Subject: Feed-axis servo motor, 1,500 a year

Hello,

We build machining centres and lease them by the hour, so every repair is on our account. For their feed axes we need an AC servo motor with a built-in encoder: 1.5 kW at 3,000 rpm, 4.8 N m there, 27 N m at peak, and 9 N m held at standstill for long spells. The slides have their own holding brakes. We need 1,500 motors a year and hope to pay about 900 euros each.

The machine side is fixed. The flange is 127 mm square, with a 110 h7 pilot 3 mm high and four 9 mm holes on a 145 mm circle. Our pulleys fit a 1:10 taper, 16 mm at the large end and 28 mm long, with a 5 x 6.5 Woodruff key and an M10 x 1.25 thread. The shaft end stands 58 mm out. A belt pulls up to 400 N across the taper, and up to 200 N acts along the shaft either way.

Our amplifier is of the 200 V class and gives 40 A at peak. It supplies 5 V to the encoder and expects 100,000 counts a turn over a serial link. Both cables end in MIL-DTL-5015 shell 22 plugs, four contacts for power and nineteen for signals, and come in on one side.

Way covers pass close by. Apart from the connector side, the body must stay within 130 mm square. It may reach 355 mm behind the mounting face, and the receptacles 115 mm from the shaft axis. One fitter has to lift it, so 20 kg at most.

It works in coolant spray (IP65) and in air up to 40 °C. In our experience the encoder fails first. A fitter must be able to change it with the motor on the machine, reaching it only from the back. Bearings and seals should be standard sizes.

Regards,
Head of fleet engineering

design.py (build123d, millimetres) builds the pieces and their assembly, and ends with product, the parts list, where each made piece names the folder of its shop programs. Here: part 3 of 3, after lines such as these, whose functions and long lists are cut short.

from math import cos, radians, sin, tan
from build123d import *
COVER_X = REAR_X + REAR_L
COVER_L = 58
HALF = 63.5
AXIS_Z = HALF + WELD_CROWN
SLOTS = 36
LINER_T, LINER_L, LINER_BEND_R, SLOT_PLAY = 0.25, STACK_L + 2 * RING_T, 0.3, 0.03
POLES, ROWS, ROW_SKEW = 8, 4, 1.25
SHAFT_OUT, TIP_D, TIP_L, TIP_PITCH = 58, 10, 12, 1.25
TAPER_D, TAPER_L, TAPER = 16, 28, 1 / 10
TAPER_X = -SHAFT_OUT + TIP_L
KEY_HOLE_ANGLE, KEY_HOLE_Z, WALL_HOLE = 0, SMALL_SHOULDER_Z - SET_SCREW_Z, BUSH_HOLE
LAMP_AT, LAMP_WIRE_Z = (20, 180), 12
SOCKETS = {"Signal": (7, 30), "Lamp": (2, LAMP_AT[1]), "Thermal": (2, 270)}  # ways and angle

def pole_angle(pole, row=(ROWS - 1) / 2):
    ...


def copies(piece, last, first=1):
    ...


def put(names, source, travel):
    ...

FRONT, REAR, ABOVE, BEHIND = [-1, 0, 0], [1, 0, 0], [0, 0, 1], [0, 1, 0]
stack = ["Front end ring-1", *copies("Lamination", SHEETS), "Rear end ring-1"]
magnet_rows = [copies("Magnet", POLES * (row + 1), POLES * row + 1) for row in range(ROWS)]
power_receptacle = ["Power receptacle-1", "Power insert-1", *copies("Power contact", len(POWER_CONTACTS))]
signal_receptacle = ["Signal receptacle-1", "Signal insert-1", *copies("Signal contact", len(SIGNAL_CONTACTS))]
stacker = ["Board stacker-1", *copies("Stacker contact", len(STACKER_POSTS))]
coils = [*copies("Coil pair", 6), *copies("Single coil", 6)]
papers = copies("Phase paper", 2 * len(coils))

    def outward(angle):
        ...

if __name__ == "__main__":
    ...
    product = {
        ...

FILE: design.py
        "order": [
            {"group": "stator", "steps": [
                # the stack is gauged under pressure to 140 within 0.25, by a sheet more or less
                {"put": stack[:1]},
                *[put(name, REAR, 5) for name in stack[1:]],
                put(copies("Slot liner", SLOTS), REAR, LINER_L + 5),
                *[{"put": [name], "in_place": "wound"}
                  for name in (*copies("Coil pair", 6), *copies("Phase separator", 2), *copies("Single coil", 6))],
                put(copies("Slot wedge", SLOTS), REAR, LINER_L + 25),
                put(papers[:len(coils)], FRONT, 25),
                put(papers[len(coils):], REAR, 25),
                put("Thermal switch-1", REAR, 10),
                {"put": ["Stator skin-1"], "in_place": "poured"},  # dipped and baked
            ]},
            {"group": "rotor", "steps": [
                {"put": ["Shaft-1"]},
                put("Balance plate-1", REAR, 220),
                put("Rotor key-1", ABOVE, 10),
                put("Rotor core-1", REAR, 215),
                put("Rotor core-2", REAR, 145),
                *[put(name, REAR, 215) for name in copies("Row spacer", ROWS - 1)],
                # the magnets are laid between the fingers unmagnetised; the rotor is magnetised once it is banded and balanced
                *[put(list(names), outward(pole_angle(k)), 10) for k, names in enumerate(zip(*magnet_rows))],
                put("Balance plate-2", REAR, 75),
                put("Rotor circlip-1", REAR, 70),
                {"put": ["Banding-1"], "in_place": "wound"},
                put("Bearing keeper-1", FRONT, 95),
                put(["Front bearing inner-1", "Front bearing outer-1"], FRONT, 90),
                put("Circlip-1", FRONT, 75),
                put(["Rear bearing inner-1", "Rear bearing outer-1"], REAR, 30),
                put("Coupling hub-1", REAR, 10),
                put("Set screw-1", ABOVE, 10),
            ]},
            {"group": "rear", "steps": [
                {"put": ["Rear bracket-1"]},
                put("Dowel-2", FRONT, 15),
                put("Earth lug-1", FRONT, 60),
                put("M4 spring washer-1", FRONT, 60),
                put("Earth screw-1", FRONT, 70),
                put("Wire bush-1", REAR, 20),
                put("Wave washer-1", FRONT, 65),
                put("Bearing O-ring-1", FRONT, 60),
                put(["Joint O-ring-2", *copies("Bolt O-ring", 8, 5)], FRONT, 8),  # grease keeps them in their seats
                put("Cover O-ring-1", REAR, 8),
            ]},
            {"group": "main board", "steps": [
                {"put": ["Main board-1"]},
                put(["Signal socket-1", *copies("Two-way socket", 2)], REAR, 10),
            ]},
            {"group": "detector board", "steps": [{"put": ["Detector board-1"]}, put("Photo sensor-1", FRONT, 5), put(stacker, REAR, 10)]},
            {"group": "dust ring", "steps": [{"put": ["Dust ring-1"]}, put("Lamp-1", FRONT, 12)]},
            # the bearings are pressed on by their inner rings, and then slide into the housing
            {"group": "spindle", "steps": [
                {"put": ["Encoder shaft-1"]},
                put("@dust ring", FRONT, 35),
                put(["Encoder bearing inner-2", "Encoder bearing outer-2"], FRONT, 28),
                put("Encoder wave washer-1", FRONT, 24),
                put("Bearing spacer-1", FRONT, 22),
                put(["Encoder bearing inner-1", "Encoder bearing outer-1"], FRONT, 18),
                put("Encoder circlip-1", FRONT, 12),
            ]},
            {"group": "encoder hub", "steps": [{"put": ["Encoder hub-1"]}, put("Set screw-2", outward(KEY_HOLE_ANGLE), 10)]},
            {"group": "encoder", "steps": [
                {"put": ["Encoder housing-1"]},
                put("Wire bush-2", outward(LAMP_AT[1]), 15),
                put("@spindle", REAR, 30),
                put("@encoder hub", FRONT, 20),  # its screw is tightened on the shaft's flat, through the key hole
                # on the turning spindle, under a microscope, the track is centred within 3 um and the index set to the flat; light cures the glue
                put("Code disc-1", REAR, 10),
                put("@detector board", REAR, 10),
                put(copies("Board spacer", 3), REAR, 12),
                put("@main board", REAR, 10),
                put(copies("Board washer", 3), REAR, 10),
                put(copies("Board screw", 3), REAR, 30),  # tightened with the boards shifted to the largest signal
                put("Two-way plug-1", outward(SOCKETS["Lamp"][1]), 10),
            ]},
            {"group": "cover", "steps": [
                {"put": ["Encoder cover-1"]},
                put("Receptacle O-ring-2", ABOVE, 5),
                put(signal_receptacle, ABOVE, 20),
                put(copies("M3 spring washer", 8, 5), ABOVE, 25),
                put(copies("Signal screw", 4), ABOVE, 35),
            ]},
            {"group": "spacer", "steps": [{"put": ["Power spacer-1"]}, put("Spacer O-ring-1", [0, 0, -1], 5)]},
            {"put": ["Front bracket-1"]},
            put(["Dowel-1", "Joint O-ring-1", *copies("Bolt O-ring", 4)], REAR, 15),
            put("@rotor", REAR, 110),
            put(copies("Sealing washer", 4), FRONT, 15),
            put(copies("Keeper screw", 4), FRONT, 40),
            put("Lip seal-1", FRONT, 70),
            # the motor stands upright in a press, whose quill holds the shaft's rear centre through the stator's bore;
            # stator and rear bracket slide down two guide rods, screwed into the bolts' threads, on to spigots and dowels
            put("@stator", REAR, 255),
            put("@rear", REAR, 90),
            put(copies("Bolt washer", 4), REAR, 25),
            put(copies("Through bolt", 4), REAR, 245),
            put("@spacer", ABOVE, 5),
            put("Receptacle O-ring-1", ABOVE, 5),
            put(power_receptacle, ABOVE, 20),
            put(copies("M3 spring washer", 4), ABOVE, 25),
            put(copies("Power screw", 4), ABOVE, 50),
            put("Coupling disc-1", REAR, 20),  # pushed on flush with its hub, where it stays
            # flats, tenons, key and spacer tongues clock the disc to the magnets; either way round is a whole number of pole pairs
            put("@encoder", REAR, 20),
            put(copies("Encoder washer", 3), REAR, 55),
            put(copies("Encoder screw", 3), REAR, 65),
            put("Two-way plug-2", outward(SOCKETS["Thermal"][1]), 10),
            # with direct current holding the rotor, the processor then stores the few degrees that are left as its zero
            put("Signal plug-1", outward(SOCKETS["Signal"][1]), 10),
            put("@cover", REAR, 60),
            put(copies("Cover washer", 4), REAR, 50),
            put(copies("Cover screw", 4), REAR, 70),
            put("Woodruff key-1", BEHIND, 10),
            put("Rating plate-1", BEHIND, 5),
            put("Approval label-1", BEHIND, 5),
        ],
        "show": [{"move": {"shaft": 90}, "seconds": 0.7}, {"move": {"shaft": 270}, "seconds": 0.9},
                 {"move": {"shaft": 1350}, "seconds": 2.4, "steady": True}, {"move": {"shaft": 0}, "seconds": 2}],
        "stands": False,
        "mounted": ["Front bracket-1"],
        "spec": {
            "grams": 16000,
            "size": [SHAFT_OUT + COVER_X + COVER_L, 2 * HALF, None],
            "volts": 200, "watts": 1500, "ip": 65,  # with sealed plugs on both receptacles
            "mates": [["Front bracket-1", "PCD 145"], ["Shaft-1", "M10x1.25"]],
            "loads": [{"on": "Shaft-1", "newtons": 400, "way": [0, 0, -1], "at": [TAPER_X + TAPER_L / 2, 0, AXIS_Z]},
                      {"joint": "shaft", "newton_metres": 27}],
        },
    }
